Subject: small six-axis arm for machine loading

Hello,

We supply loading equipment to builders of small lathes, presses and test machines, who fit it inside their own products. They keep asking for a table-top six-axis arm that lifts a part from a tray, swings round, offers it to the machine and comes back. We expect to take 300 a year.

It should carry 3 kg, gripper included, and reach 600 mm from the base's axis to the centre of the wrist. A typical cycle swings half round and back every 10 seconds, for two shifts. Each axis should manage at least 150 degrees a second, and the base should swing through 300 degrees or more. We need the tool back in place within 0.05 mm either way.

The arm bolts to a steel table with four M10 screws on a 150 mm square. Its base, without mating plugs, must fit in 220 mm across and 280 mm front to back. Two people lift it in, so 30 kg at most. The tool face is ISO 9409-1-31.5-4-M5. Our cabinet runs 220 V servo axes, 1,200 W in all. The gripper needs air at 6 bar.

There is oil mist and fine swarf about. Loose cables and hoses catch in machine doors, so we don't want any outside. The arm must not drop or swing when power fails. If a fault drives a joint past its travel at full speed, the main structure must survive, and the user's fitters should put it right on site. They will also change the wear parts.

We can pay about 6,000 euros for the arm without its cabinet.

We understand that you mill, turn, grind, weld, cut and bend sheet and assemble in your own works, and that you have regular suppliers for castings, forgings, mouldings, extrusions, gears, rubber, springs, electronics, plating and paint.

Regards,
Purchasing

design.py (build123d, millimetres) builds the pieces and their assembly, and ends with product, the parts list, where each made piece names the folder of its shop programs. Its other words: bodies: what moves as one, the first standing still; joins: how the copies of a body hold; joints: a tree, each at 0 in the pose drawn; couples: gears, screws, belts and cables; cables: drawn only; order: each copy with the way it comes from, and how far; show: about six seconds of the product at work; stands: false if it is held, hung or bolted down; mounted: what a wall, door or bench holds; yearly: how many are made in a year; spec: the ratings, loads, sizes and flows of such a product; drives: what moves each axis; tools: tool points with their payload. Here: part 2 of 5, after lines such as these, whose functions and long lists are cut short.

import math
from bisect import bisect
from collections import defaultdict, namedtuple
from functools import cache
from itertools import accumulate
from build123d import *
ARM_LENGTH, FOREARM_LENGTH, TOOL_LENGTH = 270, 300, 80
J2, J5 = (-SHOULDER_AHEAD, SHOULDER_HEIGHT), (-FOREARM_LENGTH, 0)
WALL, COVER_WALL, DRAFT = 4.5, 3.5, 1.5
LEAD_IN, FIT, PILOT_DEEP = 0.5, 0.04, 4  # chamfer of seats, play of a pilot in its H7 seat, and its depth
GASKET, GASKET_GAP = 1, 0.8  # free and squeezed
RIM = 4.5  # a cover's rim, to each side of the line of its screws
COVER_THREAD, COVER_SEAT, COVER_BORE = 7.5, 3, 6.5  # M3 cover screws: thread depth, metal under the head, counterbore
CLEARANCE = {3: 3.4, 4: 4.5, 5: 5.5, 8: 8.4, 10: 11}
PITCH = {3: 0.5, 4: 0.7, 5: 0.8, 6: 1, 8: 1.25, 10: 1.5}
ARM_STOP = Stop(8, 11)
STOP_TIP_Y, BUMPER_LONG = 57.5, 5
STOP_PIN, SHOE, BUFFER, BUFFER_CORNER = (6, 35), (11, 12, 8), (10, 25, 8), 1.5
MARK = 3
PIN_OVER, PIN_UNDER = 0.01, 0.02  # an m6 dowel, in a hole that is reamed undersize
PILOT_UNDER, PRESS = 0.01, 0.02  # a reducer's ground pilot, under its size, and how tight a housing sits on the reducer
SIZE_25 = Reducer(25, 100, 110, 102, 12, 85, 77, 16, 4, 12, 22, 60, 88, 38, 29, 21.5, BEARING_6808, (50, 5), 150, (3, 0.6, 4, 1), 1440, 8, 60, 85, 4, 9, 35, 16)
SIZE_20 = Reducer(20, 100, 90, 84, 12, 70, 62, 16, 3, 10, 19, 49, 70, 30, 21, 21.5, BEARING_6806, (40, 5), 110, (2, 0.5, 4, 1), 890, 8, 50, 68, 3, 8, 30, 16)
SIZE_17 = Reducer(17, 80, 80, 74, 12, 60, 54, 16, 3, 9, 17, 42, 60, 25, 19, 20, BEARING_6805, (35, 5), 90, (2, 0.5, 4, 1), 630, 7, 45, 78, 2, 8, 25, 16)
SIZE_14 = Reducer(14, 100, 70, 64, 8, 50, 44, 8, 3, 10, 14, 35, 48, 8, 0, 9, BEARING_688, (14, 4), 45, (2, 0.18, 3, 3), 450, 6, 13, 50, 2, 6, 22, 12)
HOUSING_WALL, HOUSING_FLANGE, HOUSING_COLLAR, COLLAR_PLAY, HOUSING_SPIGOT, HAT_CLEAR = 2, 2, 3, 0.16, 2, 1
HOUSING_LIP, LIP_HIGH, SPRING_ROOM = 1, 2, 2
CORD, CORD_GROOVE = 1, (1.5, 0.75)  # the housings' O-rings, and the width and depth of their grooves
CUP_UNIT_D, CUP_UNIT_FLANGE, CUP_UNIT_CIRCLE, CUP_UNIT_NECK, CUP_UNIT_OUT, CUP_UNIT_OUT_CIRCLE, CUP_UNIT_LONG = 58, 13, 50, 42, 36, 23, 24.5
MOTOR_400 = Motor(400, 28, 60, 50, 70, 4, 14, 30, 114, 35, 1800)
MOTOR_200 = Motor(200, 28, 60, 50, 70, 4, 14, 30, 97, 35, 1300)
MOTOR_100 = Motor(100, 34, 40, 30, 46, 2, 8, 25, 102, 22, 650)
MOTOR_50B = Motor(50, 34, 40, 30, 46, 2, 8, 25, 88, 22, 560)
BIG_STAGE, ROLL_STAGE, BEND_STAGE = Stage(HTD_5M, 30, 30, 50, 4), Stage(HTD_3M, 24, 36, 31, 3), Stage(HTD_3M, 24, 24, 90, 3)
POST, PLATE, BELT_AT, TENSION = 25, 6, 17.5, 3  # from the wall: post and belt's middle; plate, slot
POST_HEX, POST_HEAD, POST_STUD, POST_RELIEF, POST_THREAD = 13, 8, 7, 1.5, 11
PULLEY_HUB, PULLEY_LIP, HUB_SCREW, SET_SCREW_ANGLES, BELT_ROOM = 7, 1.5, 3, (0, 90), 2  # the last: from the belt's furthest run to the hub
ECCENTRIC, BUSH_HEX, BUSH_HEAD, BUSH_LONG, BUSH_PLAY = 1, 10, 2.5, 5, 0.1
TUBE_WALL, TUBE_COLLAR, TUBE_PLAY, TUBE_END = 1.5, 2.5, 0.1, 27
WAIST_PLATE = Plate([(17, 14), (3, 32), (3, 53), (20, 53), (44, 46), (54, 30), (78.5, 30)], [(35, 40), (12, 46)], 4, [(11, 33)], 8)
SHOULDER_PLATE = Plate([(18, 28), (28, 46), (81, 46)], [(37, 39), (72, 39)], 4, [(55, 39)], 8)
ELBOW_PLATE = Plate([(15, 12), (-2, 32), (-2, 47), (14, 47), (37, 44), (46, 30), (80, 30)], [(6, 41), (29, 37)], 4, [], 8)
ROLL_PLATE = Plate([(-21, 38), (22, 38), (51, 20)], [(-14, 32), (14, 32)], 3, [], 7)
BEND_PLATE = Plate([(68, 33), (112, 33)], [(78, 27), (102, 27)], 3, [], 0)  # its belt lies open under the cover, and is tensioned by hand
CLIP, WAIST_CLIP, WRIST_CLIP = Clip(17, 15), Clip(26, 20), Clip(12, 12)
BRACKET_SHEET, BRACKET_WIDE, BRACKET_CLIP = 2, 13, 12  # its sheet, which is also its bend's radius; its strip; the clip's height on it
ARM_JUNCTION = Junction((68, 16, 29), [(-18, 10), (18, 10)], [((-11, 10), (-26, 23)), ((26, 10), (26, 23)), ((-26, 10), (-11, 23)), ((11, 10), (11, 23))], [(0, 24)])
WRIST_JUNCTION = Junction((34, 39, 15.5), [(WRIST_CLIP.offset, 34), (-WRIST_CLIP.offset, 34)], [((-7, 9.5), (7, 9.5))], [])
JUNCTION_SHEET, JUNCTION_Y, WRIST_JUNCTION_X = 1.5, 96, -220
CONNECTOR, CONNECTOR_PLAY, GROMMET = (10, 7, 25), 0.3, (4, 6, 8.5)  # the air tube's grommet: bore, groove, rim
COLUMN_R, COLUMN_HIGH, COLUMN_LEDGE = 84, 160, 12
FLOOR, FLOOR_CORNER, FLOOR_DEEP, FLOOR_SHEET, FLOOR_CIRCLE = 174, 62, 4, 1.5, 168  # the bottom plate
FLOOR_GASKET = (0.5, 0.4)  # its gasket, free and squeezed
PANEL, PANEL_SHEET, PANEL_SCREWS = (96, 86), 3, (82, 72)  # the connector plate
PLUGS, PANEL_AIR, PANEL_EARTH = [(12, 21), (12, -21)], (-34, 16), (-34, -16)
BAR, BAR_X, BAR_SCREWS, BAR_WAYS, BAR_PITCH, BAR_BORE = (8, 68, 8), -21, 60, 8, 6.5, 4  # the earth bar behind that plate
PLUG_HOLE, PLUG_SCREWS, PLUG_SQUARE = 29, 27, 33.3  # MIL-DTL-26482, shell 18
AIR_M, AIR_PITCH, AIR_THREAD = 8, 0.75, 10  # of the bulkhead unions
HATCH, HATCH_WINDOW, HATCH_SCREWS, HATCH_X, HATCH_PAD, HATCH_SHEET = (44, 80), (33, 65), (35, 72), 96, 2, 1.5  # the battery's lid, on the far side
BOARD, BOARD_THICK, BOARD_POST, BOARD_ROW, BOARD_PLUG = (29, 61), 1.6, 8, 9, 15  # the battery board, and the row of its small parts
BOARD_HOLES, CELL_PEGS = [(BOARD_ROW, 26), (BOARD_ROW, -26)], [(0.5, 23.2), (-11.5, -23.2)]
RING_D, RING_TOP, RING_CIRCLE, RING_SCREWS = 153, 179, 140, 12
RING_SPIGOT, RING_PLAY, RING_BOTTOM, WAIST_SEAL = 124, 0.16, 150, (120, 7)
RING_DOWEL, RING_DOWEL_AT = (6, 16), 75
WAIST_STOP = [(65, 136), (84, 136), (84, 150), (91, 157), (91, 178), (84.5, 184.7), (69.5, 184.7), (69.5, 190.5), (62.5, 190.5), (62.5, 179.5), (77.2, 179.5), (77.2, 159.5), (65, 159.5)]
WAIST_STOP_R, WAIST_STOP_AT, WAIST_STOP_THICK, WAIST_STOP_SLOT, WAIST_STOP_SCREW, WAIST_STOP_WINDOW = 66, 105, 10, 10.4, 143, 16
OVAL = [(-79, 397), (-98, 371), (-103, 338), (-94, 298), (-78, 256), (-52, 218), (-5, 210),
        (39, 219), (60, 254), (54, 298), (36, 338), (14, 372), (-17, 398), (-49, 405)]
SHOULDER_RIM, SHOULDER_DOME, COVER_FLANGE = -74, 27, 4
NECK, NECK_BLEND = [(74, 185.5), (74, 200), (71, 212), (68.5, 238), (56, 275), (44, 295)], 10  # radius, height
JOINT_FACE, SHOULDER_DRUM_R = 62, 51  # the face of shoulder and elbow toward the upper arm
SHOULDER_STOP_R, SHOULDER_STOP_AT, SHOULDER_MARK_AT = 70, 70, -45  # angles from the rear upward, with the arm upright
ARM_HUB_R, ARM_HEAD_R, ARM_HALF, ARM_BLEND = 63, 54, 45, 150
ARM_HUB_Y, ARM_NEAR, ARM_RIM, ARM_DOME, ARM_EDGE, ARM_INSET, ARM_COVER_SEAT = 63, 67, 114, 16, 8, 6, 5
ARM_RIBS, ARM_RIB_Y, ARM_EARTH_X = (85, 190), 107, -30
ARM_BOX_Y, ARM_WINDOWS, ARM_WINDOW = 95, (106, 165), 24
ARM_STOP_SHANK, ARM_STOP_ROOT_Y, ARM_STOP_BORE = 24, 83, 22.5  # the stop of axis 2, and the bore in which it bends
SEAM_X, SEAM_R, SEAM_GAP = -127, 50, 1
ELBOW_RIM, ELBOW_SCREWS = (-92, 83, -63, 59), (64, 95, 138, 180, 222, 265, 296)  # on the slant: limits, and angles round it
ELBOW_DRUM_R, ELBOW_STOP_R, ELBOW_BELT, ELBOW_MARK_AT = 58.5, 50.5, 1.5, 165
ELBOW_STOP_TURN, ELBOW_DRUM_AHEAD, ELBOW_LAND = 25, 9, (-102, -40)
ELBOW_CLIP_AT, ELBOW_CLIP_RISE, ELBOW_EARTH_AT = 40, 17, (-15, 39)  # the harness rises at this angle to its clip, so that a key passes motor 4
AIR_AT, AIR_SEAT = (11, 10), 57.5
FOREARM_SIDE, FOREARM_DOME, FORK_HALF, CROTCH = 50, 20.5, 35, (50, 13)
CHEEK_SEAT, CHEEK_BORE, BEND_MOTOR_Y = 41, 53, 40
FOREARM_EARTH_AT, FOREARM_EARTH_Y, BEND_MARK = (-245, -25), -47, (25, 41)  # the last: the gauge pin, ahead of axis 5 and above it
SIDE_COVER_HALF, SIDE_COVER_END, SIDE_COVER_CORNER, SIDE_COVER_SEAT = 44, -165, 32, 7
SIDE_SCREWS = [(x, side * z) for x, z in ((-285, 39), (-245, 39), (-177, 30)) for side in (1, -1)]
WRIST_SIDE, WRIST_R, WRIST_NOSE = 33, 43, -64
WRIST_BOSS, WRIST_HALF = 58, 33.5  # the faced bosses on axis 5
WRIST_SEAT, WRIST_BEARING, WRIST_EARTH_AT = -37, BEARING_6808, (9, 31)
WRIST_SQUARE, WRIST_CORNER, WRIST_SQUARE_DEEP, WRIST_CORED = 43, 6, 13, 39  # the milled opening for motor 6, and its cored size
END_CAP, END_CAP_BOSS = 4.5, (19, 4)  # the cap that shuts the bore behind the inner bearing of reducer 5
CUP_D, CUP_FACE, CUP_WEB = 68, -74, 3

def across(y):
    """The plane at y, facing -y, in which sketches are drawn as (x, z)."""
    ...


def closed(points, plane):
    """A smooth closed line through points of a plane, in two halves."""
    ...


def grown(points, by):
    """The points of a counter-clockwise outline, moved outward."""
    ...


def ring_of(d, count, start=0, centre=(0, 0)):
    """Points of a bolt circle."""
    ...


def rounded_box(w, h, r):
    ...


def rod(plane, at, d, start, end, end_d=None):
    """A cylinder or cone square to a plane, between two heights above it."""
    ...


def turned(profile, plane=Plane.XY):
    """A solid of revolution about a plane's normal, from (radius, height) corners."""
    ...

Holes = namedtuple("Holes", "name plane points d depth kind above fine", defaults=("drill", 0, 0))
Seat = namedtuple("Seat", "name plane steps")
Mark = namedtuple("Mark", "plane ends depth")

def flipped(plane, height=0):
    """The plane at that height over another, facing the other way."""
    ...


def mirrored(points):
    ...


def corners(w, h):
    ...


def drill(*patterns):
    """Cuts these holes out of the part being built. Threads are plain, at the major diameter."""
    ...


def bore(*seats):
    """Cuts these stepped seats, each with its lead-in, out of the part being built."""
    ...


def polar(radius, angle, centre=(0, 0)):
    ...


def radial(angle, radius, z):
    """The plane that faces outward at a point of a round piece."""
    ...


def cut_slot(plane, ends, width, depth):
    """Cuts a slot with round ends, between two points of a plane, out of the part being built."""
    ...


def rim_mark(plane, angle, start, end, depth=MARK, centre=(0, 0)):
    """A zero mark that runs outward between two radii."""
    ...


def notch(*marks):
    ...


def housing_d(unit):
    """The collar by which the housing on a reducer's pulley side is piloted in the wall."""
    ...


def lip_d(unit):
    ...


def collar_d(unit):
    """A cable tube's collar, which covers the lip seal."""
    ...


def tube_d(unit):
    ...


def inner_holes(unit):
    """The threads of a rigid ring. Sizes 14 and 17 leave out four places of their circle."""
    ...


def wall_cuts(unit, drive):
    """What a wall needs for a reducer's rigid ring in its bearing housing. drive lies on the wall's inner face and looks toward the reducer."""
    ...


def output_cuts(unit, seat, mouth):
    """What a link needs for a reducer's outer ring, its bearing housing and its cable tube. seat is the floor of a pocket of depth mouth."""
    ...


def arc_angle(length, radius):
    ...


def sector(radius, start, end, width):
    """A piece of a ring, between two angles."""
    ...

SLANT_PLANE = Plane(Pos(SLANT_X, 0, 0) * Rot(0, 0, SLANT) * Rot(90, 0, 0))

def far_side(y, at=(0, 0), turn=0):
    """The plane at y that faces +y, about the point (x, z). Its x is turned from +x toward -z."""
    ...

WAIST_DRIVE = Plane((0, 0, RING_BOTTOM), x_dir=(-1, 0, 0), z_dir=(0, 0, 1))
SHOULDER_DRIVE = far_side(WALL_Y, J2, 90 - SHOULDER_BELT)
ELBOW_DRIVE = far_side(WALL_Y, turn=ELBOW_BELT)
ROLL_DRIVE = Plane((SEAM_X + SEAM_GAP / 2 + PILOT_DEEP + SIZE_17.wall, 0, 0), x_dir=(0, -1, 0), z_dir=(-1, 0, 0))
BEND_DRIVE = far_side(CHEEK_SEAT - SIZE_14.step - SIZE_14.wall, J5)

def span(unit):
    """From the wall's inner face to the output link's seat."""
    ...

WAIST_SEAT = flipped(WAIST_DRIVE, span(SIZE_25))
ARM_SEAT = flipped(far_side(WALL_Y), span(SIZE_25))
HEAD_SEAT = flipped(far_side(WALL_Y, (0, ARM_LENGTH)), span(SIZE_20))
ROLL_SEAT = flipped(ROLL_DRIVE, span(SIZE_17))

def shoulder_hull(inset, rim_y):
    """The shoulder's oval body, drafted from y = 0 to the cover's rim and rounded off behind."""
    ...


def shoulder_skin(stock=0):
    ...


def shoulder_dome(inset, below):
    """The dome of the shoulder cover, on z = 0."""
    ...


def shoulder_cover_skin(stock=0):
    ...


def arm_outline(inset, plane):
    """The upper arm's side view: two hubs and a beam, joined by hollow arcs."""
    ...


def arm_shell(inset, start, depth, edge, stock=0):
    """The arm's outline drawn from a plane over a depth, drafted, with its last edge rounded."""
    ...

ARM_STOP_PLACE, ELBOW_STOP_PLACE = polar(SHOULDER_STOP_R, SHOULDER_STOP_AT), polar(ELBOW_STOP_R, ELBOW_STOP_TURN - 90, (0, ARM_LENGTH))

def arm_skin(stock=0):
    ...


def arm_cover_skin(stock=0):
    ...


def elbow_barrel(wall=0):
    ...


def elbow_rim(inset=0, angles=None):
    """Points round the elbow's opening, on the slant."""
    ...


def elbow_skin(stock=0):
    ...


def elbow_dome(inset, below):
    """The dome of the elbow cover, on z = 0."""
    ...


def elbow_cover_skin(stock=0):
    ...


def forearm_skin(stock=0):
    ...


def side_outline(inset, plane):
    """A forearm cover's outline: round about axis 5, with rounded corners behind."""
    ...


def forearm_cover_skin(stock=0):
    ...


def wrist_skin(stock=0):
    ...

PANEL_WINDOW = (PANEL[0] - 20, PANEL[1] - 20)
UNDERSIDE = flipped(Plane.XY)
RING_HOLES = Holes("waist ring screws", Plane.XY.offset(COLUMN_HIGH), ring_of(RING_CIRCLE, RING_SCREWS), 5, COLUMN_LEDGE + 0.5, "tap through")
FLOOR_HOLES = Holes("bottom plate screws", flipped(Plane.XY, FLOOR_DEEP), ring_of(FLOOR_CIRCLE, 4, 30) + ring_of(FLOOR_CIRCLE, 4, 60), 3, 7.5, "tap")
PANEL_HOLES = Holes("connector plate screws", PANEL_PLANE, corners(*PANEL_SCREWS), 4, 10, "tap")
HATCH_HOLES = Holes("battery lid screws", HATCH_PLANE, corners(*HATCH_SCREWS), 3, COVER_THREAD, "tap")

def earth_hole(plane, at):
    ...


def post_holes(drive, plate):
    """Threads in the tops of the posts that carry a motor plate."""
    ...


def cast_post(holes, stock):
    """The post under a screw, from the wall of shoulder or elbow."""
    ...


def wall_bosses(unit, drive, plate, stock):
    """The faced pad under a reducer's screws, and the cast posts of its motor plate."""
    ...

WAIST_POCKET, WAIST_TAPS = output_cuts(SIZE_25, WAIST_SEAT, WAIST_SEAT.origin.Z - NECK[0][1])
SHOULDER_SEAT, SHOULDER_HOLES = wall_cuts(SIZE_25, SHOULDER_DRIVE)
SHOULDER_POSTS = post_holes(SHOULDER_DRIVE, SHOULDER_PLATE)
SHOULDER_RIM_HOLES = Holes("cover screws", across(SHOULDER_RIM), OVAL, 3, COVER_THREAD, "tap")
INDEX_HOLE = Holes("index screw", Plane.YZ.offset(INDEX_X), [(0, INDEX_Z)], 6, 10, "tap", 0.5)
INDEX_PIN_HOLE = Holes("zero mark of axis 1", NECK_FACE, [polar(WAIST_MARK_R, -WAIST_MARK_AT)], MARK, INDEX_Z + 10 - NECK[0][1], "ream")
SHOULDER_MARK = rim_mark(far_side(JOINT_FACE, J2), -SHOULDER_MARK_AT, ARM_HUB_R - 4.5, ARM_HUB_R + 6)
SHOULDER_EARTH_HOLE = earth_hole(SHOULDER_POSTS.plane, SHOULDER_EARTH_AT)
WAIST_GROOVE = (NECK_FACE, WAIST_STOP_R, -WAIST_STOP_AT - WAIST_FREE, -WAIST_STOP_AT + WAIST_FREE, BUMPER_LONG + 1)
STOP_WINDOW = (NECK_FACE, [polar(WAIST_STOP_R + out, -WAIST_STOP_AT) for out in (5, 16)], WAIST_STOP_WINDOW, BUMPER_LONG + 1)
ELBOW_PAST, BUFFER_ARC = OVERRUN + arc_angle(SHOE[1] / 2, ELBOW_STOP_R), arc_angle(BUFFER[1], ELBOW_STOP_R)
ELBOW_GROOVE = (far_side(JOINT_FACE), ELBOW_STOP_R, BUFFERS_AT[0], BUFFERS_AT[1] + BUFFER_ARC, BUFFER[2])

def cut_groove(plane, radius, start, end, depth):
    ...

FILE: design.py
@cache
def shoulder_room(stock=0):
    floor, ledge = WAIST_SEAT.origin.Z + SIZE_25.web, SHOULDER_RIM + 11
    with BuildPart() as room:
        add(shoulder_hull(WALL, ledge))
        add(turned([(0, floor), (57, floor), (60, floor + 3), (60, NECK[3][1]), (47, NECK[4][1]), (0, NECK[4][1])]))
        add(Solid.make_loft([closed(grown(OVAL, -RIM), across(y)) for y in (SHOULDER_RIM - 8, ledge + 1)], ruled=True))
        add([*wall_bosses(SIZE_25, SHOULDER_DRIVE, SHOULDER_PLATE, stock), cast_post(SHOULDER_EARTH_HOLE, stock)], mode=Mode.SUBTRACT)
    return room.part


@cache
def make_shoulder():
    with BuildPart() as shoulder:
        add(shoulder_skin())
        add(shoulder_room(), mode=Mode.SUBTRACT)
        bore(WAIST_POCKET, SHOULDER_SEAT)
        cut_groove(*WAIST_GROOVE)
        cut_slot(*STOP_WINDOW)
        notch(SHOULDER_MARK)
        drill(WAIST_TAPS, SHOULDER_HOLES, SHOULDER_POSTS, SHOULDER_RIM_HOLES, SHOULDER_EARTH_HOLE, INDEX_HOLE, INDEX_PIN_HOLE)
    return shoulder.part


ARM_POCKET, ARM_TAPS = output_cuts(SIZE_25, ARM_SEAT, ARM_SEAT.origin.Y - ARM_HUB_Y)
HEAD_POCKET, HEAD_TAPS = output_cuts(SIZE_20, HEAD_SEAT, HEAD_SEAT.origin.Y - ARM_HUB_Y)
ARM_SCREWS = [*ring_of(2 * (ARM_HUB_R - ARM_INSET), 6, 0)[3:], (ARM_HUB_R - ARM_INSET, 0), *((side * (ARM_HALF - ARM_INSET), z) for z in (95, 185) for side in (1, -1)),
              *ring_of(2 * (ARM_HEAD_R - ARM_INSET), 6, 0, (0, ARM_LENGTH))[:4]]
ARM_RIM_HOLES = Holes("cover screws", far_side(ARM_RIM), [(x, -z) for x, z in ARM_SCREWS], 3, COVER_THREAD, "tap")
ARM_CLIP_HOLES = Holes("cable clip screws", far_side(ARM_RIB_Y), [(CLIP.offset, -z) for z in ARM_RIBS], 4, 9.5, "tap")
ARM_EARTH_HOLE = earth_hole(far_side(ARM_RIB_Y), (ARM_EARTH_X, -ARM_RIBS[0]))
JUNCTION_Z = sum(ARM_RIBS) / 2
JUNCTION_HOLES = Holes("junction bracket screws", far_side(JUNCTION_Y, (0, JUNCTION_Z)), ARM_JUNCTION.screws, 4, 9.5, "tap")
ARM_BOSSES = [ARM_CLIP_HOLES, ARM_EARTH_HOLE, JUNCTION_HOLES]
ARM_PIN_HOLE = Holes("stop pin", across(ARM_HUB_Y), [ELBOW_STOP_PLACE], STOP_PIN[0] - PIN_UNDER, STOP_PIN[1] - SHOE[2], "ream")
ARM_STOP_SEAT = Seat("seat of the arm stop", far_side(ARM_RIB_Y, ARM_STOP_PLACE), [(ARM_STOP_SHANK, ARM_RIB_Y - ARM_STOP_ROOT_Y, True), (ARM_STOP_BORE, ARM_RIB_Y - ARM_HUB_Y + 0.5, False)])
ARM_STOP_TAP = Holes("arm stop screw", ARM_STOP_SEAT.plane, [polar(ARM_STOP_SHANK / 2 + 3, 55)], 4, 8.5, "tap")
ARM_MARKS = [rim_mark(across(ARM_HUB_Y), angle, r - inset, r + 1, centre=(0, z)) for angle, r, inset, z in ((SHOULDER_MARK_AT, ARM_HUB_R, 4.5, 0), (ELBOW_MARK_AT, ARM_HEAD_R, 5.5, ARM_LENGTH))]


@cache
def arm_room(stock=0):
    with BuildPart() as room:
        add(arm_shell(WALL, across(ARM_RIM), ARM_RIM - ARM_NEAR - WALL, 3, 8))
        for unit, seat, r in ((SIZE_25, ARM_SEAT, ARM_HUB_R), (SIZE_20, HEAD_SEAT, ARM_HEAD_R)):
            add(rod(Plane.XZ, (0, seat.origin.Z), 2 * r - 6.5, -seat.origin.Y - unit.web, -ARM_NEAR, 2 * r - 4.5), mode=Mode.SUBTRACT)
        with BuildSketch(across(ARM_BOX_Y)):  # the box's second wall
            with Locations((0, ARM_LENGTH / 2)):
                Rectangle(2 * ARM_HUB_R + 2, ARM_LENGTH)
            with Locations(*((0, z) for z in ARM_WINDOWS)):
                Circle(ARM_WINDOW / 2, mode=Mode.SUBTRACT)
        extrude(amount=WALL, mode=Mode.SUBTRACT)
        add(rod(Plane.XZ, ELBOW_STOP_PLACE, 13, -ARM_HUB_Y - ARM_PIN_HOLE.depth - 5, -ARM_NEAR, 14), mode=Mode.SUBTRACT)
        add([rod(ARM_STOP_SEAT.plane, p, d, stock, ARM_NEAR - ARM_RIB_Y, d + 2) for p, d in (((0, 0), ARM_STOP_SHANK + 9), (ARM_STOP_TAP.points[0], 11))], mode=Mode.SUBTRACT)
        with BuildSketch(across(ARM_RIB_Y - 2)):  # joins the stop's boss to hub, wall and rib
            with Locations((CLIP.offset, ARM_RIBS[0])):
                Rectangle(ARM_HUB_R - CLIP.offset, ARM_RIBS[0] - ARM_HUB_R / 2, align=(Align.MIN, Align.MAX))
        extrude(amount=ARM_RIB_Y - ARM_NEAR - 2, mode=Mode.SUBTRACT)
        add([rod(Plane.XZ, p, 8, -ARM_RIM - 9, -ARM_NEAR, 10.5) for p in ARM_SCREWS], mode=Mode.SUBTRACT)
        for z in ARM_RIBS:
            with BuildSketch(across(ARM_RIB_Y - 2)):
                with Locations((0, z)):
                    Rectangle(2 * ARM_HALF, 3.5)
            extrude(amount=ARM_RIB_Y - ARM_BOX_Y, taper=-DRAFT, mode=Mode.SUBTRACT)
        add([rod(h.plane, p, 10, stock, ARM_NEAR - h.plane.origin.Y, 11.5) for h in ARM_BOSSES for p in h.points], mode=Mode.SUBTRACT)
    return room.part


@cache
def make_upper_arm():
    with BuildPart() as arm:
        add(arm_skin())
        add(arm_room(), mode=Mode.SUBTRACT)
        bore(ARM_POCKET, HEAD_POCKET, ARM_STOP_SEAT)
        notch(*ARM_MARKS)
        drill(ARM_TAPS, HEAD_TAPS, ARM_RIM_HOLES, *ARM_BOSSES, ARM_PIN_HOLE, ARM_STOP_TAP)
    return arm.part


ELBOW_SEAT, ELBOW_HOLES = wall_cuts(SIZE_20, ELBOW_DRIVE)
NOSE_SEAT, NOSE_HOLES = wall_cuts(SIZE_17, ROLL_DRIVE)
ELBOW_POSTS = post_holes(ELBOW_DRIVE, ELBOW_PLATE)
ROLL_POSTS = Holes("motor plate posts", NOSE_SEAT.plane, mirrored(ROLL_PLATE.posts), ROLL_PLATE.m, PILOT_DEEP + SIZE_17.wall + 0.5, "tap through")
ELBOW_RIM_HOLES = Holes("cover screws", SLANT_PLANE, elbow_rim(RIM + 0.5, ELBOW_SCREWS), 3, COVER_THREAD - 0.5, "tap")
AIR_SPOT = Holes("air outlet's seat", Plane.XY.offset(AIR_SEAT), [AIR_AT], 14, 0, "flat", 4)
AIR_HOLE = Holes("air outlet", AIR_SPOT.plane, [AIR_AT], AIR_M, 8, "tap through", fine=AIR_PITCH)
ELBOW_MARK = rim_mark(far_side(JOINT_FACE), -ELBOW_MARK_AT, ELBOW_STOP_R, ELBOW_DRUM_R + ELBOW_DRUM_AHEAD + 2)
ELBOW_CLIP = polar(ELBOW_CLIP_AT, 180 - ELBOW_CLIP_RISE)
ELBOW_CLIP_HOLE = Holes("cable clip post", across(CLIP.bore / 2 + 1 + POST), [polar(CLIP.offset, 90 - ELBOW_CLIP_RISE, ELBOW_CLIP)], 4, 7.5, "tap")
ELBOW_EARTH_HOLE = earth_hole(ELBOW_POSTS.plane, ELBOW_EARTH_AT)


@cache
def elbow_room(stock=0):
    with BuildPart() as room:
        add(elbow_barrel(WALL))
        split(bisect_by=ROLL_DRIVE.offset(1), keep=Keep.BOTTOM)
        add(rod(ELBOW_DRIVE, (0, 0), 2 * ELBOW_DRUM_R - 13, 1, -35))
        split(bisect_by=ELBOW_DRIVE.offset(1), keep=Keep.BOTTOM)
        add(wall_bosses(SIZE_20, ELBOW_DRIVE, ELBOW_PLATE, stock) + wall_bosses(SIZE_17, ROLL_DRIVE, None, stock), mode=Mode.SUBTRACT)
        add([cast_post(ELBOW_CLIP_HOLE, 0), cast_post(ELBOW_EARTH_HOLE, stock)], mode=Mode.SUBTRACT)
        add([*(rod(SLANT_PLANE, p, 7.6, stock + 2, -9) for p in ELBOW_RIM_HOLES.points), rod(AIR_SPOT.plane, AIR_AT, 17, 2, 0.5 - AIR_HOLE.depth, 16)], mode=Mode.SUBTRACT)
    return room.part


@cache
def make_elbow():
    with BuildPart() as elbow:
        add(elbow_skin())
        add(elbow_room(), mode=Mode.SUBTRACT)
        bore(ELBOW_SEAT, NOSE_SEAT)
        cut_groove(*ELBOW_GROOVE)
        notch(ELBOW_MARK)
        drill(ELBOW_HOLES, NOSE_HOLES, ELBOW_POSTS, ROLL_POSTS, ELBOW_RIM_HOLES, ELBOW_CLIP_HOLE, ELBOW_EARTH_HOLE, AIR_SPOT, AIR_HOLE)
    return elbow.part


ROLL_POCKET, ROLL_TAPS = output_cuts(SIZE_17, ROLL_SEAT, SEAM_X - SEAM_GAP / 2 - ROLL_SEAT.origin.X)
SIDES = [far_side(FOREARM_SIDE), across(-FOREARM_SIDE)]
CHEEKS = [side.shift_origin(side.from_local_coords(J5)) for side in SIDES]
# The seat of reducer 5 and the bores of both cheeks are cut in line, in one set-up; the stub is piloted in the far bore.
CHEEK_SEATS = [Seat("seat on axis 5", cheek, [(SIZE_14.d, FOREARM_SIDE - CHEEK_SEAT, cheek is CHEEKS[0]), (CHEEK_BORE, FOREARM_SIDE - FORK_HALF + 1, False)]) for cheek in CHEEKS]
CHEEK_TAPS = [Holes("screws on axis 5", cheek.offset(CHEEK_SEAT - FOREARM_SIDE), ring_of(SIZE_14.outer_circle, count, start), 3, CHEEK_SEAT - FORK_HALF + 0.2, "tap through")
              for cheek, count, start in zip(CHEEKS, (SIZE_14.outer_count, 4), (0, 45))]
SIDE_HOLES = [Holes("cover screws", side, SIDE_SCREWS, 3, COVER_THREAD, "tap") for side in SIDES]
BEND_POSTS = Holes("motor plate screws", far_side(BEND_MOTOR_Y, J5), mirrored(BEND_PLATE.posts), BEND_PLATE.m, 7.5, "tap through")
BEND_MOTOR_X = J5[0] + BEND_STAGE.centres
BEND_RECESS = (BEND_PLATE.outline[1][0] - BEND_PLATE.outline[0][0] + TENSION + 1, 2 * BEND_PLATE.outline[0][1] + 1, 4.5)
WRIST_JUNCTION_PLANE = Plane(SIDES[1].location * Pos(WRIST_JUNCTION_X, 0) * Rot(0, 0, 90))
WRIST_JUNCTION_HOLES = Holes("wrist bracket screws", WRIST_JUNCTION_PLANE, WRIST_JUNCTION.screws, 4, 9.5, "tap")
FOREARM_EARTH_HOLE = earth_hole(across(FOREARM_EARTH_Y), FOREARM_EARTH_AT)
FOREARM_BOSSES = [WRIST_JUNCTION_HOLES, FOREARM_EARTH_HOLE]
ZERO_MARKS = [Holes("zero mark of axis 5", cheek, [(-BEND_MARK[0], way * BEND_MARK[1])], MARK, FOREARM_SIDE - FORK_HALF, "ream") for cheek, way in zip(CHEEKS, (-1, 1))]


@cache
def forearm_room(stock=0):
    front, back = J5[0] + CROTCH[0] + WALL, ROLL_SEAT.origin.X - SIZE_17.web
    with BuildPart() as room:
        with BuildSketch(across(BEND_MOTOR_Y - 7)):  # the motor's room
            Polygon((front, 0), (front + 11, -41), (back - 28, -41), (back - 6, -34), (back - 6, 34), (back - 28, 41), (front + 11, 41), align=None)
            fillet(vertices(), 6)
        extrude(amount=2 * (BEND_MOTOR_Y - 7))
        add(rod(ROLL_SEAT, (0, 0), SIZE_17.d + 1, -SIZE_17.web, -SIZE_17.web - 10))
        for side, back, window in zip(SIDES, (0, 6), ((48, 44, 5), (58, 60, 12))):
            extrude(Face(side_outline(2 * RIM + 0.5, side.offset(8))), amount=8 + FOREARM_SIDE - CHEEK_SEAT - 1.5, dir=-side.z_dir)
            with BuildSketch(side):
                with Locations((BEND_MOTOR_X + back, 0)):
                    RectangleRounded(*window)
            extrude(amount=-FOREARM_SIDE / 2)
        add([rod(h.plane, p, 10, stock, CHEEK_SEAT + h.plane.origin.Y, 11) for h in FOREARM_BOSSES for p in h.points], mode=Mode.SUBTRACT)
    return room.part


@cache
def make_forearm():
    with BuildPart() as forearm:
        add(forearm_skin())
        add(forearm_room(), mode=Mode.SUBTRACT)
        with BuildSketch(SIDES[0]):
            with Locations((BEND_MOTOR_X, 0)):
                RectangleRounded(*BEND_RECESS)
        extrude(amount=BEND_MOTOR_Y - FOREARM_SIDE, mode=Mode.SUBTRACT)
        bore(ROLL_POCKET, *CHEEK_SEATS)
        drill(ROLL_TAPS, *CHEEK_TAPS, *SIDE_HOLES, BEND_POSTS, *FOREARM_BOSSES, *ZERO_MARKS)
    return forearm.part


WRIST_WALL = far_side(BEND_DRIVE.origin.Y)
WRIST_DEEP = WRIST_HALF - CHEEK_SEAT + SIZE_14.step
WRIST_PILOT = Seat("seat of reducer 14", far_side(WRIST_HALF), [(SIZE_14.pilot, WRIST_DEEP, True), (SIZE_14.bearing.outer, WRIST_DEEP + SIZE_14.bearing.wide, True)])
WRIST_DATUM = Seat("datum bore", flipped(WRIST_WALL, -END_CAP_BOSS[1]), [(SIZE_14.window, END_CAP_BOSS[1] + SIZE_14.wall + 6, True)])
WRIST_HOLES = wall_cuts(SIZE_14, WRIST_WALL)[1]
WRIST_BEARING_SEAT = Seat("seat of bearing 6808", across(-WRIST_HALF), [(WRIST_BEARING.outer - 0.02, WRIST_BEARING.wide, True), (SIZE_14.pad, WRIST_BEARING.wide + 9, False)])
WRIST_NOSE_SEAT = Seat("seat of reducer 6", flipped(Plane.XY, WRIST_NOSE), [(CUP_UNIT_D, WRIST_SEAT - WRIST_NOSE, True)])
WRIST_TAPS = Holes("reducer 6 screws", flipped(Plane.XY, WRIST_SEAT), ring_of(CUP_UNIT_CIRCLE, 4, 0), 4, 7.5, "tap")
WRIST_EARTH_HOLE = earth_hole(flipped(Plane.XY, WRIST_EARTH_AT[1]), (0, WRIST_EARTH_AT[0]))
WRIST_MARK = Mark(Plane((-WRIST_R - 1, 0, -BEND_MARK[0]), x_dir=(0, 1, 0), z_dir=(-1, 0, 0)), [(-WRIST_SIDE, 0), (WRIST_SIDE, 0)], WRIST_R + 1 - BEND_MARK[1] + MARK / 2)
NOSE_MARK = rim_mark(WRIST_NOSE_SEAT.plane, -90, CUP_D / 2 - 0.5, CUP_D / 2 + 3)


@cache
def wrist_room(stock=0):
    with BuildPart() as room:
        Cylinder(WRIST_R - 6, 2 * WRIST_WALL.origin.Y + 2, rotation=(90, 0, 0))
        fillet(room.edges().filter_by(GeomType.CIRCLE), 6)
        add([rod(WRIST_TAPS.plane, p, 10.5, 2, -12) for p in WRIST_TAPS.points], mode=Mode.SUBTRACT)
        add(rod(WRIST_EARTH_HOLE.plane, WRIST_EARTH_HOLE.points[0], 11, stock, -7, 12), mode=Mode.SUBTRACT)
        add([rod(WRIST_WALL, (0, 0), SIZE_14.pad - 0.4, 3, -stock), rod(WRIST_DATUM.plane, (0, 0), END_CAP_BOSS[0] + 2 * stock, stock, -END_CAP_BOSS[1] - 1)], mode=Mode.SUBTRACT)
        add(rod(WRIST_BEARING_SEAT.plane, (0, 0), WRIST_BOSS - 1, -2, -WRIST_BEARING.wide - 3.5), mode=Mode.SUBTRACT)  # the bearing's shoulder
        with BuildSketch(Plane.XY.offset(WRIST_SEAT - 4)):
            RectangleRounded(WRIST_CORED, WRIST_CORED, WRIST_CORNER)
        extrude(amount=4 + WRIST_SQUARE_DEEP)
    return room.part


@cache
def make_wrist_body():
    with BuildPart() as wrist:
        add(wrist_skin())
        add(wrist_room(), mode=Mode.SUBTRACT)
        bore(WRIST_PILOT, WRIST_DATUM, WRIST_BEARING_SEAT, WRIST_NOSE_SEAT)
        with BuildSketch(WRIST_TAPS.plane):
            RectangleRounded(WRIST_SQUARE, WRIST_SQUARE, WRIST_CORNER)
        extrude(amount=-WRIST_SQUARE_DEEP, mode=Mode.SUBTRACT)
        notch(WRIST_MARK, NOSE_MARK)
        drill(WRIST_HOLES, WRIST_TAPS, WRIST_EARTH_HOLE)
    return wrist.part


# ======== Covers, each with its rim on z = 0

def cover_holes(points, seat, above, d=COVER_BORE):
    """Clearance holes and counterbores for a cover's screws."""
    return (Holes("screw seats", Plane.XY.offset(seat), points, d, 0, "flat", above), Holes("screw holes", Plane.XY.offset(seat), points, CLEARANCE[3], seat + 0.5))


SHOULDER_COVER_HOLES = cover_holes(OVAL, COVER_SEAT, 12)
ARM_COVER_HOLES = cover_holes(ARM_SCREWS, ARM_COVER_SEAT, ARM_DOME)
ELBOW_COVER_HOLES = cover_holes(ELBOW_RIM_HOLES.points, COVER_SEAT, 80, COVER_BORE + 1.5)
FOREARM_COVER_HOLES = cover_holes(SIDE_SCREWS, SIDE_COVER_SEAT, FOREARM_DOME)


@cache
def shoulder_cover_room():
    return shoulder_dome(COVER_WALL, -3)


@cache
def arm_cover_room():
    with BuildPart() as room:
        add(arm_shell(COVER_WALL, Plane.XY, ARM_DOME - COVER_WALL, ARM_EDGE - COVER_WALL, 4))
        add([rod(Plane.XY, p, 11.5, -5, ARM_DOME, 13) for p in ARM_SCREWS], mode=Mode.SUBTRACT)
    return room.part


@cache
def elbow_cover_room():
    with BuildPart() as room:
        add(elbow_dome(COVER_WALL, -3))
        add([rod(Plane.XY, p, 15, -5, 70, 11.5) for p in ELBOW_RIM_HOLES.points], mode=Mode.SUBTRACT)
    return room.part


@cache
def forearm_cover_room():
    with BuildPart() as room:
        add(Solid.make_loft([side_outline(inset, Plane.XY.offset(z)) for z, inset in ((-4, 3.2), (0, COVER_WALL), (4.5, 4.6), (9, 7.2), (13.5, 12.3), (FOREARM_DOME - COVER_WALL, 18.5))]))
        add([rod(Plane.XY, p, 9, -5, FOREARM_DOME, 10.5) for p in SIDE_SCREWS], mode=Mode.SUBTRACT)
    return room.part


def cover(skin, room, holes):
    with BuildPart() as shell:
        add(skin)
        add(room, mode=Mode.SUBTRACT)
        drill(*holes)
    return shell.part


@cache
def make_shoulder_cover():
    return cover(shoulder_cover_skin(), shoulder_cover_room(), SHOULDER_COVER_HOLES)


@cache
def make_arm_cover():
    return cover(arm_cover_skin(), arm_cover_room(), ARM_COVER_HOLES)


@cache
def make_elbow_cover():
    return cover(elbow_cover_skin(), elbow_cover_room(), ELBOW_COVER_HOLES)


@cache
def make_forearm_cover():
    return cover(forearm_cover_skin(), forearm_cover_room(), FOREARM_COVER_HOLES)


# ======== Gaskets and sheet metal

def gasket(outside, inside, screws, d=CLEARANCE[3], thick=GASKET):
    """A flat band between two outlines, drawn at its free thickness."""
    with BuildPart() as band:
        with BuildSketch():
            add(Face(outside, [inside]))
            with Locations(*screws):
                Circle(d / 2, mode=Mode.SUBTRACT)
        extrude(amount=thick, dir=(0, 0, 1))
    return band.part


@cache
def make_shoulder_gasket():
    return gasket(closed(grown(OVAL, RIM - 0.5), Plane.XY), closed(grown(OVAL, -RIM), Plane.XY), OVAL)


@cache
def make_arm_gasket():
    return gasket(arm_outline(0.5, Plane.XY), arm_outline(ARM_INSET + 4, Plane.XY), ARM_SCREWS)


@cache
def make_elbow_gasket():
    return gasket(closed(elbow_rim(0.8), Plane.XY), closed(elbow_rim(2 * RIM), Plane.XY), ELBOW_RIM_HOLES.points)


@cache
def make_forearm_gasket():
    return gasket(side_outline(0.5, Plane.XY), side_outline(8.5, Plane.XY), SIDE_SCREWS)


@cache
def make_connector_gasket():
    return gasket(rounded_box(*PANEL, 4), rounded_box(PANEL_WINDOW[0] + 10, PANEL_WINDOW[1] + 10, 22), PANEL_HOLES.points, CLEARANCE[4])


@cache
def make_battery_gasket():
    return gasket(rounded_box(*HATCH, 4), rounded_box(*HATCH_WINDOW, 4), HATCH_HOLES.points)


@cache
def make_bottom_gasket():
    """Thin, so that the bottom plate's screw heads stay off the table."""
    return gasket(rounded_box(FLOOR - 1, FLOOR - 1, FLOOR_CORNER - 0.5), Wire.make_circle(COLUMN_R - WALL), FLOOR_HOLES.points, thick=FLOOR_GASKET[0])


PANEL_TOP = Plane.XY.offset(PANEL_SHEET)
PLUG_TAPS = Holes("socket screws", PANEL_TOP, [(x + u, y + v) for x, y in PLUGS for u, v in corners(PLUG_SCREWS, PLUG_SCREWS)], 3, PANEL_SHEET, "tap through")
BAR_HOLES = mirrored([(BAR_X, BAR_SCREWS / 2)])

PANEL_TAPS = [PLUG_TAPS, Holes("earth screws", PANEL_TOP, [PANEL_EARTH, *BAR_HOLES], 4, PANEL_SHEET, "tap through")]


@cache
def connector_plate_blank():
    with BuildSketch() as blank:
        RectangleRounded(*PANEL, 4)
        with Locations(*PANEL_HOLES.points):
            Circle(CLEARANCE[4] / 2, mode=Mode.SUBTRACT)
        with Locations(*PLUGS):
            Circle(PLUG_HOLE / 2, mode=Mode.SUBTRACT)
        with Locations(PANEL_AIR):
            Circle(CLEARANCE[AIR_M] / 2, mode=Mode.SUBTRACT)
    return blank.sketch.face()


@cache
def make_connector_plate():
    with BuildPart() as plate:
        extrude(connector_plate_blank(), amount=PANEL_SHEET)
        drill(*PANEL_TAPS)
    return plate.part


@cache
def make_bottom_plate():
    with BuildPart() as plate:
        with BuildSketch():
            RectangleRounded(FLOOR - 1, FLOOR - 1, FLOOR_CORNER - 0.5)
            with Locations(*FLOOR_HOLES.points):
                Circle(CLEARANCE[3] / 2, mode=Mode.SUBTRACT)
        extrude(amount=FLOOR_SHEET)
    return plate.part


CLINCH_HOLE = 4.2


@cache
def make_battery_lid():
    """Comes off with the battery board on it, so the cell is changed with the robot bolted down and its encoders live."""
    with BuildPart() as lid:
        with BuildSketch():
            RectangleRounded(*HATCH, 4)
            with Locations(*HATCH_HOLES.points):
                Circle(CLEARANCE[3] / 2, mode=Mode.SUBTRACT)
            with Locations(*BOARD_HOLES):
                Circle(CLINCH_HOLE / 2, mode=Mode.SUBTRACT)
        extrude(amount=HATCH_SHEET)
    return lid.part


@cache
def make_battery_board():
    """Carries the cell that keeps the encoders' turn counters."""
    with BuildPart() as board:
        with BuildSketch():
            Rectangle(*BOARD)
            with Locations(*BOARD_HOLES):
                Circle(1.6, mode=Mode.SUBTRACT)
            with Locations(*CELL_PEGS):
                Circle(1.3, mode=Mode.SUBTRACT)
        extrude(amount=BOARD_THICK)
    return board.part


# ======== Motor plates, pulleys and cable tubes

def motor_screws(motor, x=0):
    return ring_of(motor.circle, motor.screws, 45, (x, 0))


def plate_cuts(plate, motor, stage):
    top = Plane.XY.offset(PLATE)
    return (Seat("motor pilot", top.shift_origin((stage.centres, 0, PLATE)), [(motor.pilot, PLATE + 1, True)]),
            Holes("M4 screws", top, [(x, -y) for x, y in motor_screws(motor, stage.centres)] + plate.anchors, 4, PLATE, "tap through"))


def plate_slots(plate):
    """The ends and the width of the slots on which a plate slides to tension its belt, and of the cross slots in which its bushes push it."""
    pushed, sliding = (mirrored(posts) for posts in (plate.posts[:bool(plate.bush)], plate.posts[bool(plate.bush):]))
    return [([[(x - TENSION / 2, y), (x + TENSION / 2, y)] for x, y in sliding], CLEARANCE[plate.m]),
            ([[(x, y), (x, y - math.copysign(ECCENTRIC + 0.5, y))] for x, y in pushed], plate.bush)]


def plate_blank(plate, tube=0):
    """A motor plate's outline."""
    with BuildSketch() as blank:
        Polygon(*[(x, -y) for x, y in plate.outline], *plate.outline[::-1], align=None)
        fillet(vertices(), 4.5)
        if tube:
            Circle(tube / 2, mode=Mode.SUBTRACT)
    return blank.sketch.face()


def motor_plate(plate, motor, stage, tube=0):
    """The motor stands on its top face."""
    pilot, screws = plate_cuts(plate, motor, stage)
    with BuildPart() as part:
        extrude(plate_blank(plate, tube), amount=PLATE, dir=(0, 0, 1))
        for slots, width in plate_slots(plate):
            for ends in slots:
                cut_slot(screws.plane, ends, width, PLATE)
        bore(pilot)
        drill(screws)
    return part.part


ROLL_PLATE_BORE = tube_d(SIZE_17) + TENSION + 1


@cache
def make_waist_motor_plate():
    return motor_plate(WAIST_PLATE, MOTOR_400, BIG_STAGE)


@cache
def make_shoulder_motor_plate():
    return motor_plate(SHOULDER_PLATE, MOTOR_400, BIG_STAGE)


@cache
def make_elbow_motor_plate():
    return motor_plate(ELBOW_PLATE, MOTOR_200, BIG_STAGE)


@cache
def make_roll_motor_plate():
    return motor_plate(ROLL_PLATE, MOTOR_100, ROLL_STAGE, ROLL_PLATE_BORE)


@cache
def make_bend_motor_plate():
    return motor_plate(BEND_PLATE, MOTOR_50B, BEND_STAGE)


def bush_profile(plate):
    """An eccentric bush before its head is milled. The head stands on z = 0."""
    r, corner = (plate.bush - BUSH_PLAY) / 2, BUSH_HEX / 2 + 0.7
    return [(0, -BUSH_LONG), (r - LEAD_IN, -BUSH_LONG), (r, LEAD_IN - BUSH_LONG), (r, 0), (corner, 0), (corner, BUSH_HEAD - 0.4), (corner - 0.4, BUSH_HEAD), (0, BUSH_HEAD)]


def bush_hole(plate):
    return Holes("screw hole", Plane.XY.offset(BUSH_HEAD), [(0, ECCENTRIC)], plate.m + 0.2, BUSH_HEAD + BUSH_LONG)


def eccentric_bush(plate):
    with BuildPart() as bush:
        revolved(bush_profile(plate))
        hexagon(BUSH_HEX, -BUSH_LONG, BUSH_HEAD, Mode.INTERSECT)
        drill(bush_hole(plate))
    return bush.part


@cache
def make_eccentric_bush_m4():
    return eccentric_bush(WAIST_PLATE)


@cache
def make_eccentric_bush_m3():
    return eccentric_bush(ROLL_PLATE)


def post_sizes(m):
    """A motor post's shank, which passes the reducer's screws, and the neck at its stud's relief."""
    return 2 * m + 1, round(m - 1.5 * PITCH[m], 1)


def post_profile(m):
    """A motor post before its relief is cut and its head milled. Its foot is on z = 0."""
    r, corner = post_sizes(m)[0] / 2, POST_HEX / 2 + 1
    return [(0, -POST_STUD), (m / 2 - PITCH[m], -POST_STUD), (m / 2, PITCH[m] - POST_STUD), (m / 2, 0), (r, 0), (r, POST - POST_HEAD - 2), (r + 2, POST - POST_HEAD),
            (corner, POST - POST_HEAD), (corner, POST - 0.4), (corner - 0.4, POST), (0, POST)]


def post_tap(m):
    return Holes("plate screw", Plane.XY.offset(POST), [(0, 0)], m, POST_THREAD, "tap")


def motor_post(m):
    neck = post_sizes(m)[1]
    with BuildPart() as post:
        revolved(post_profile(m))
        hexagon(POST_HEX, -POST_STUD, POST, Mode.INTERSECT)
        add(turned([(neck / 2, 0), (m, 0), (m, -POST_RELIEF), (neck / 2, -POST_RELIEF)]), mode=Mode.SUBTRACT)
        drill(post_tap(m))
    return post.part


@cache
def make_motor_post_m4():
    return motor_post(WAIST_PLATE.m)


@cache
def make_motor_post_m3():
    return motor_post(ROLL_PLATE.m)


BRACKET_AT, BRACKET_FACE = WAIST_PLATE.anchors[0], WAIST_CLIP.bore / 2 + 1
BRACKET_HOLE = Holes("clip screw", across(BRACKET_FACE), [(-WAIST_CLIP.offset, BRACKET_CLIP)], 4, BRACKET_SHEET, "tap through")


def bracket_leg(bottom, top):
    """The outline of the harness bracket's upright leg: an L from the bend to its top."""
    left, right, end = BRACKET_AT[0] - BRACKET_WIDE / 2, BRACKET_AT[0] + BRACKET_WIDE / 2, -WAIST_CLIP.offset - BRACKET_WIDE / 2
    with BuildSketch() as leg:
        Polygon((left, bottom), (right, bottom), (right, top), (end, top), (end, top - BRACKET_WIDE), (left, top - BRACKET_WIDE), align=None)
        fillet([v for v in vertices() if v.Y != bottom], 1)
    return leg.sketch.face()


@cache
def make_harness_bracket():
    """Drawn about the waist's axis, with its foot on z = 0."""
    t, (x, y) = BRACKET_SHEET, BRACKET_AT
    with BuildPart() as bracket:
        with BuildSketch(Plane.YZ.offset(x)):
            with Locations((BRACKET_FACE + 2 * t, 2 * t)):
                Circle(2 * t)
                Circle(t, mode=Mode.SUBTRACT)
                Rectangle(2 * t, 2 * t, align=Align.MAX, mode=Mode.INTERSECT)
                with Locations((0, -2 * t)):
                    Rectangle(y + BRACKET_WIDE / 2 - BRACKET_FACE - 2 * t, t, align=Align.MIN)
        extrude(amount=BRACKET_WIDE / 2, both=True)
        extrude(across(BRACKET_FACE) * bracket_leg(2 * t, BRACKET_CLIP + BRACKET_WIDE / 2), amount=t, dir=(0, 1, 0))
        drill(Holes("plate screw", Plane.XY.offset(t), [BRACKET_AT], CLEARANCE[4], t), BRACKET_HOLE)
    return bracket.part


def junction_leg(junction, bottom):
    """A junction bracket's upright leg, from its bend upward, with a window for each connector and a hole for the air tube."""
    wide, _, high = junction.size
    with BuildSketch() as leg:
        with Locations((0, bottom)):
            Rectangle(wide, high - bottom, align=(Align.CENTER, Align.MIN))
        fillet(vertices().group_by(Axis.Y)[-1], 2)
        with Locations(*(slot for pair in junction.slots for slot in pair)):
            RectangleRounded(*(v + CONNECTOR_PLAY for v in CONNECTOR[:2]), 0.4, mode=Mode.SUBTRACT)
        for at in junction.air:
            with Locations(at):
                Circle(GROMMET[1] / 2, mode=Mode.SUBTRACT)
    return leg.sketch.face()


def junction_foot(junction, start):
    """Its foot, from the bend outward."""
    wide, long, _ = junction.size
    with BuildSketch() as foot:
        with Locations((0, start)):
            Rectangle(wide, long - start, align=(Align.CENTER, Align.MIN))
        fillet(vertices().group_by(Axis.Y)[-1], 2)
        with Locations(*junction.screws):
            Circle(CLEARANCE[4] / 2, mode=Mode.SUBTRACT)
    return foot.sketch.face()


def junction_bracket(junction):
    t = JUNCTION_SHEET
    with BuildPart() as bracket:
        with BuildSketch(Plane.YZ):
            with Locations((2 * t, 2 * t)):
                Circle(2 * t)
                Circle(t, mode=Mode.SUBTRACT)
                Rectangle(2 * t, 2 * t, align=Align.MAX, mode=Mode.INTERSECT)
        extrude(amount=junction.size[0] / 2, both=True)
        extrude(junction_foot(junction, 2 * t), amount=t, dir=(0, 0, 1))
        extrude(Plane.XZ * junction_leg(junction, 2 * t), amount=t, dir=(0, 1, 0))
    return bracket.part


@cache
def make_junction_bracket():
    return junction_bracket(ARM_JUNCTION)


@cache
def make_wrist_bracket():
    return junction_bracket(WRIST_JUNCTION)


def rim_radius(belt, teeth):
    return round(belt.pitch * teeth / (2 * math.pi) - belt.line, 2)


def groove_centres(belt, teeth):
    """Of a groove that lies along +x: the centre of its round root, and that of the radius on the next tooth's tip."""
    r, side = rim_radius(belt, teeth), belt.groove / 2 + belt.tip
    return Vector(r - belt.deep + belt.groove / 2, 0), Vector(math.sqrt((r - belt.tip) ** 2 - side ** 2), side)


def cut_teeth(belt, teeth, z, length):
    """Cuts the grooves of an HTD pulley, from z upward, out of the part being built."""
    (root, tip), r, half = groove_centres(belt, teeth), rim_radius(belt, teeth), belt.groove / 2
    with BuildSketch() as groove:
        with BuildLine():
            bottom = CenterArc(root, half, 90, 90)
            flank = Line(bottom @ 0, (tip.X, half))
            crest = TangentArc(flank @ 1, tip.normalized() * r, tangent=(1, 0))
            Polyline(crest @ 1, tip.normalized() * (r + 1), (r + 1, 0))
            mirror(about=Plane.XZ)
        make_face()
    with BuildSketch(Plane.XY.offset(z)) as grooves:
        with PolarLocations(0, teeth, start_angle=180 / teeth):
            add(groove.sketch)
    extrude(grooves.sketch, amount=length, dir=(0, 0, 1), mode=Mode.SUBTRACT)


def pulley_sizes(unit, stage):
    """A reducer pulley's radius, and the lengths of its teeth and in all. Its hub is on z = 0; the lip at its other end seats on the shaft's end."""
    teeth = stage.belt.width + 1 + BELT_ROOM
    return rim_radius(stage.belt, stage.large), teeth, PULLEY_HUB + teeth


def pulley_profile(unit, stage):
    r, _, length = pulley_sizes(unit, stage)
    return stepped([(0, 0), (2 * r, length)], [(0, 0), (unit.shaft, length - PULLEY_LIP), (unit.bore + 2, length)])


def pulley_taps(unit, stage):
    r = pulley_sizes(unit, stage)[0]
    return [Holes("set screw", radial(a, r, PULLEY_HUB / 2), [(0, 0)], HUB_SCREW, r - unit.shaft / 2 + 1, "tap through") for a in SET_SCREW_ANGLES]


def stepped(outside, inside):
    """A section from (diameter, end) steps that run upward, with a lead-in at each end. The first step's end is the bottom."""
    def run(steps, way):
        points = [(d / 2, z) for (_, start), (d, end) in zip(steps, steps[1:]) for z in (start, end)]
        (r0, z0), (r1, z1) = points[0], points[-1]
        return [(r0 - way * LEAD_IN, z0), (r0, z0 + LEAD_IN), *points[1:-1], (r1, z1 - LEAD_IN), (r1 - way * LEAD_IN, z1)]
    return run(outside, 1) + run(inside, -1)[::-1]


def eased(profile, corner, size=LEAD_IN):
    """A section with one more chamfer, at this corner."""
    k = profile.index(corner)
    ends = [Vector(corner) + (Vector(profile[k + way]) - Vector(corner)).normalized() * size for way in (-1, 1)]
    return [*profile[:k], *((p.X, p.Y) for p in ends), *profile[k + 1:]]


def revolved(profile):
    """Adds a turned body, from its (radius, z) section, to the part being built."""
    with BuildSketch(Plane.XZ) as half:
        Polygon(*profile, align=None)
    revolve(half.sketch, axis=Axis.Z)


def reducer_pulley(unit, stage):
    with BuildPart() as pulley:
        revolved(pulley_profile(unit, stage))
        cut_teeth(stage.belt, stage.large, PULLEY_HUB, pulley_sizes(unit, stage)[1])
        drill(*pulley_taps(unit, stage))
    return pulley.part


@cache
def make_pulley_25():
    return reducer_pulley(SIZE_25, BIG_STAGE)


@cache
def make_pulley_20():
    return reducer_pulley(SIZE_20, BIG_STAGE)


@cache
def make_pulley_17():
    return reducer_pulley(SIZE_17, ROLL_STAGE)


def tube_profile(unit):
    """The liner that keeps the harness off a reducer's fast shaft. Its collar, on z = 0, is shut in between bearing housing and link."""
    r, collar, end, c = (tube_d(unit) - 0.1) / 2, collar_d(unit) / 2, span(unit) + TUBE_END, LEAD_IN
    inner = tube_d(unit) / 2 - TUBE_WALL
    return [(inner + c, -unit.web), (r - 0.3, -unit.web), (r, 0.3 - unit.web), (r, -TUBE_COLLAR), (collar, -TUBE_COLLAR), (collar, 0), (r, 0),
            (r, end - 0.3), (r - 0.3, end), (inner + c, end), (inner, end - c), (inner, c - unit.web)]


def turned_piece(profile, *holes):
    with BuildPart() as piece:
        revolved(profile)
        drill(*holes)
    return piece.part


@cache
def make_cable_tube_25():
    return turned_piece(tube_profile(SIZE_25))


@cache
def make_cable_tube_20():
    return turned_piece(tube_profile(SIZE_20))


@cache
def make_cable_tube_17():
    return turned_piece(tube_profile(SIZE_17))


# ======== Housings of the reducers' input bearings
# Each is pressed on the reducer and lies under its screws; its pilot and its bearing's seat are cut in one chucking, so the cam runs true within 0.02.
# For the hat's side the reducer's outer ring stands on a ring anvil. The hat's rim lies flat on that ring, so rollers and diaphragm take none of the press's force.
# A lip seal and an O-ring in each keep the grease in. The lips allow the input shafts 3,500 rpm, and 1,000 on average.

# cord: the bore of its O-ring, which lies in the face that the holes start from.
Housing = namedtuple("Housing", "profile cord holes")


def housing_deep(unit):
    """From a housing's outer face to its bearing or wave spring."""
    return unit.seal[1] + HOUSING_LIP


def pulley_housing(unit):
    """On the pulley's side: its collar grips the rigid ring, whose face is on z = 0."""
    bearing, end = unit.bearing, -unit.bearing.wide - housing_deep(unit)
    profile = stepped([(0, end), (bearing.outer + 2 * HOUSING_WALL, -HOUSING_FLANGE), (housing_d(unit) - COLLAR_PLAY, HOUSING_COLLAR)],
                      [(0, end), (unit.seal[0], end + unit.seal[1]), (lip_d(unit), -bearing.wide), (bearing.outer, 0), (unit.pilot - PILOT_UNDER - PRESS, HOUSING_COLLAR)])
    profile = eased(eased(profile, (bearing.outer / 2, 0)), ((housing_d(unit) - COLLAR_PLAY) / 2, -HOUSING_FLANGE))
    return Housing(profile, unit.hat + 4, Holes("rigid ring screws", Plane.XY, inner_holes(unit), CLEARANCE[unit.m], HOUSING_FLANGE))


def hat_nose(unit):
    """How far the housing on the other side reaches into the hat."""
    return unit.bearing.wide + SPRING_ROOM + housing_deep(unit) - unit.cap


def hat_housing(unit):
    """On the hat's side: it lies only on the thick rim, on z = 0, and its spigot and nose stand clear of diaphragm and barrel."""
    bearing, end, spigot = unit.bearing, -hat_nose(unit), unit.rim + PRESS
    profile = stepped([(0, end), (min(bearing.outer + 2 * HOUSING_WALL, unit.hat - 2 * HAT_CLEAR), -HOUSING_SPIGOT), (spigot, 0), (unit.d - 0.4, unit.cap)],
                      [(0, end), (bearing.outer, unit.cap - housing_deep(unit)), (lip_d(unit), unit.cap - unit.seal[1]), (unit.seal[0], unit.cap)])
    return Housing(eased(profile, (spigot / 2, -HOUSING_SPIGOT)), unit.rim + 2,
                   Holes("outer ring screws", UNDERSIDE, ring_of(unit.outer_circle, unit.outer_count), CLEARANCE[unit.m], unit.cap))


def bearing_housing(housing):
    width, depth = CORD_GROOVE
    with BuildPart() as part:
        revolved(housing.profile)
        with BuildSketch(housing.holes.plane):
            Circle((housing.cord + CORD + width) / 2)
            Circle((housing.cord + CORD - width) / 2, mode=Mode.SUBTRACT)
        extrude(amount=-depth, mode=Mode.SUBTRACT)
        drill(housing.holes)
    return part.part


@cache
def make_pulley_bearing_housing_25():
    return bearing_housing(pulley_housing(SIZE_25))


@cache
def make_pulley_bearing_housing_20():
    return bearing_housing(pulley_housing(SIZE_20))


@cache
def make_pulley_bearing_housing_17():
    return bearing_housing(pulley_housing(SIZE_17))


@cache
def make_hat_bearing_housing_25():
    return bearing_housing(hat_housing(SIZE_25))


@cache
def make_hat_bearing_housing_20():
    return bearing_housing(hat_housing(SIZE_20))


@cache
def make_hat_bearing_housing_17():
    return bearing_housing(hat_housing(SIZE_17))


@cache
def make_hat_bearing_cover_14():
    """The other bearing of reducer 5 sits in the wrist body, behind an end cap; its rigid ring is bedded there in flange sealant."""
    return bearing_housing(hat_housing(SIZE_14))


# ======== End stops

WAIST_STOP_HOLE = Holes("screw hole", Plane.YZ.offset(WAIST_STOP[1][0]), [(WAIST_STOP_SCREW, WAIST_STOP_THICK / 2)], CLEARANCE[5], WAIST_STOP[1][0] - WAIST_STOP[0][0])


def waist_stop_blank():
    with BuildSketch() as blank:
        Polygon(*WAIST_STOP, align=None)
        fillet(vertices(), 0.8)
    return blank.sketch.face()


@cache
def make_waist_stop():
    """Drawn flat: x is the radius and y the height. Its neck bends and twists in a crash."""
    with BuildPart() as stop:
        extrude(waist_stop_blank(), amount=WAIST_STOP_THICK, dir=(0, 0, 1))
        drill(WAIST_STOP_HOLE)
    return stop.part


ARM_STOP_ROOT, ARM_STOP_LONG = ARM_STOP_ROOT_Y - STOP_TIP_Y, ARM_RIB_Y - STOP_TIP_Y
ARM_STOP_PROFILE = [(d / 2, z) for d, z in (
    (0, 0), (ARM_STOP.pin - 1, 0), (ARM_STOP.pin, LEAD_IN), (ARM_STOP.pin, BUMPER_LONG), (ARM_STOP.bumper, BUMPER_LONG), (ARM_STOP.bumper, ARM_STOP_ROOT - 3),
    (ARM_STOP.bumper + 1, ARM_STOP_ROOT - 1), (ARM_STOP.bumper + 3, ARM_STOP_ROOT), (ARM_STOP_SHANK - FIT - 0.6, ARM_STOP_ROOT), (ARM_STOP_SHANK - FIT, ARM_STOP_ROOT + 0.3),
    (ARM_STOP_SHANK - FIT, ARM_STOP_LONG - 0.3), (ARM_STOP_SHANK - FIT - 0.6, ARM_STOP_LONG), (0, ARM_STOP_LONG))]
ARM_STOP_PULLER = Holes("thread to draw it out", Plane.XY.offset(ARM_STOP_LONG), [(0, 0)], 6, 8, "tap")


@cache
def make_arm_stop():
    """Its stem bends in a crash, and still passes its bore; it is drawn out under the arm's cover."""
    return turned_piece(ARM_STOP_PROFILE, ARM_STOP_PULLER)


SHOE_HOLE = Holes("dowel", Plane.XY.offset(SHOE[2]), [(ELBOW_STOP_R, 0)], STOP_PIN[0] - PIN_UNDER, SHOE[2] + 0.5, "ream")


def shoe_blank():
    """About axis 3. Its end faces are radial, and meet the buffers flat."""
    half = arc_angle(SHOE[1] / 2, ELBOW_STOP_R)
    with BuildSketch() as blank:
        add(sector(ELBOW_STOP_R, -half, half, SHOE[0]))
        fillet(vertices(), 0.5)
    return blank.sketch.face()


@cache
def make_stop_shoe():
    with BuildPart() as shoe:
        extrude(shoe_blank(), amount=SHOE[2], dir=(0, 0, 1))
        drill(SHOE_HOLE)
    return shoe.part


@cache
def make_elbow_buffer():
    """Polyurethane of 75 Shore D, about axis 3, with its top on z = 0. Only its far end is glued, so that the rest can shorten by a quarter."""
    with BuildPart() as buffer:
        with BuildSketch():
            add(sector(ELBOW_STOP_R, 0, BUFFER_ARC, BUFFER[0]))
            fillet(vertices(), BUFFER_CORNER)
        extrude(amount=BUFFER[2], dir=(0, 0, -1), taper=0.5)
    return buffer.part


# ======== Turned pieces of waist and wrist

RING_FLOOR = RING_BOTTOM + SIZE_25.wall
RING_PROFILE = stepped([(0, RING_BOTTOM), (RING_SPIGOT - RING_PLAY, COLUMN_HIGH), (RING_D, RING_TOP)],
                       [(0, RING_BOTTOM), (SIZE_25.window, RING_FLOOR), (housing_d(SIZE_25), RING_FLOOR + PILOT_DEEP), (SIZE_25.d + 3, RING_TOP - WAIST_SEAL[1]), (WAIST_SEAL[0], RING_TOP)])
RING_TOP_HOLES = [Holes("pedestal screws", Plane.XY.offset(RING_TOP), RING_HOLES.points, CLEARANCE[5], RING_TOP - COLUMN_HIGH), wall_cuts(SIZE_25, WAIST_DRIVE)[1]]
RING_DOWEL_SEAT = Holes("pedestal dowel", flipped(Plane.XY, COLUMN_HIGH), [polar(RING_CIRCLE / 2, -RING_DOWEL_AT)], RING_DOWEL[0], RING_DOWEL[1] / 2 + 1, "ream")
RING_POSTS = Holes("motor plate posts", flipped(WAIST_DRIVE), mirrored(WAIST_PLATE.posts), 4, POST_STUD + 1.5, "tap")


@cache
def make_waist_ring():
    """Carries reducer 1, its seal and its motor on the pedestal."""
    with BuildPart() as ring:
        revolved(RING_PROFILE)
        drill(*RING_TOP_HOLES, RING_POSTS, RING_DOWEL_SEAT)
    return ring.part


STUB_SHOULDER = CHEEK_SEAT - WRIST_HALF
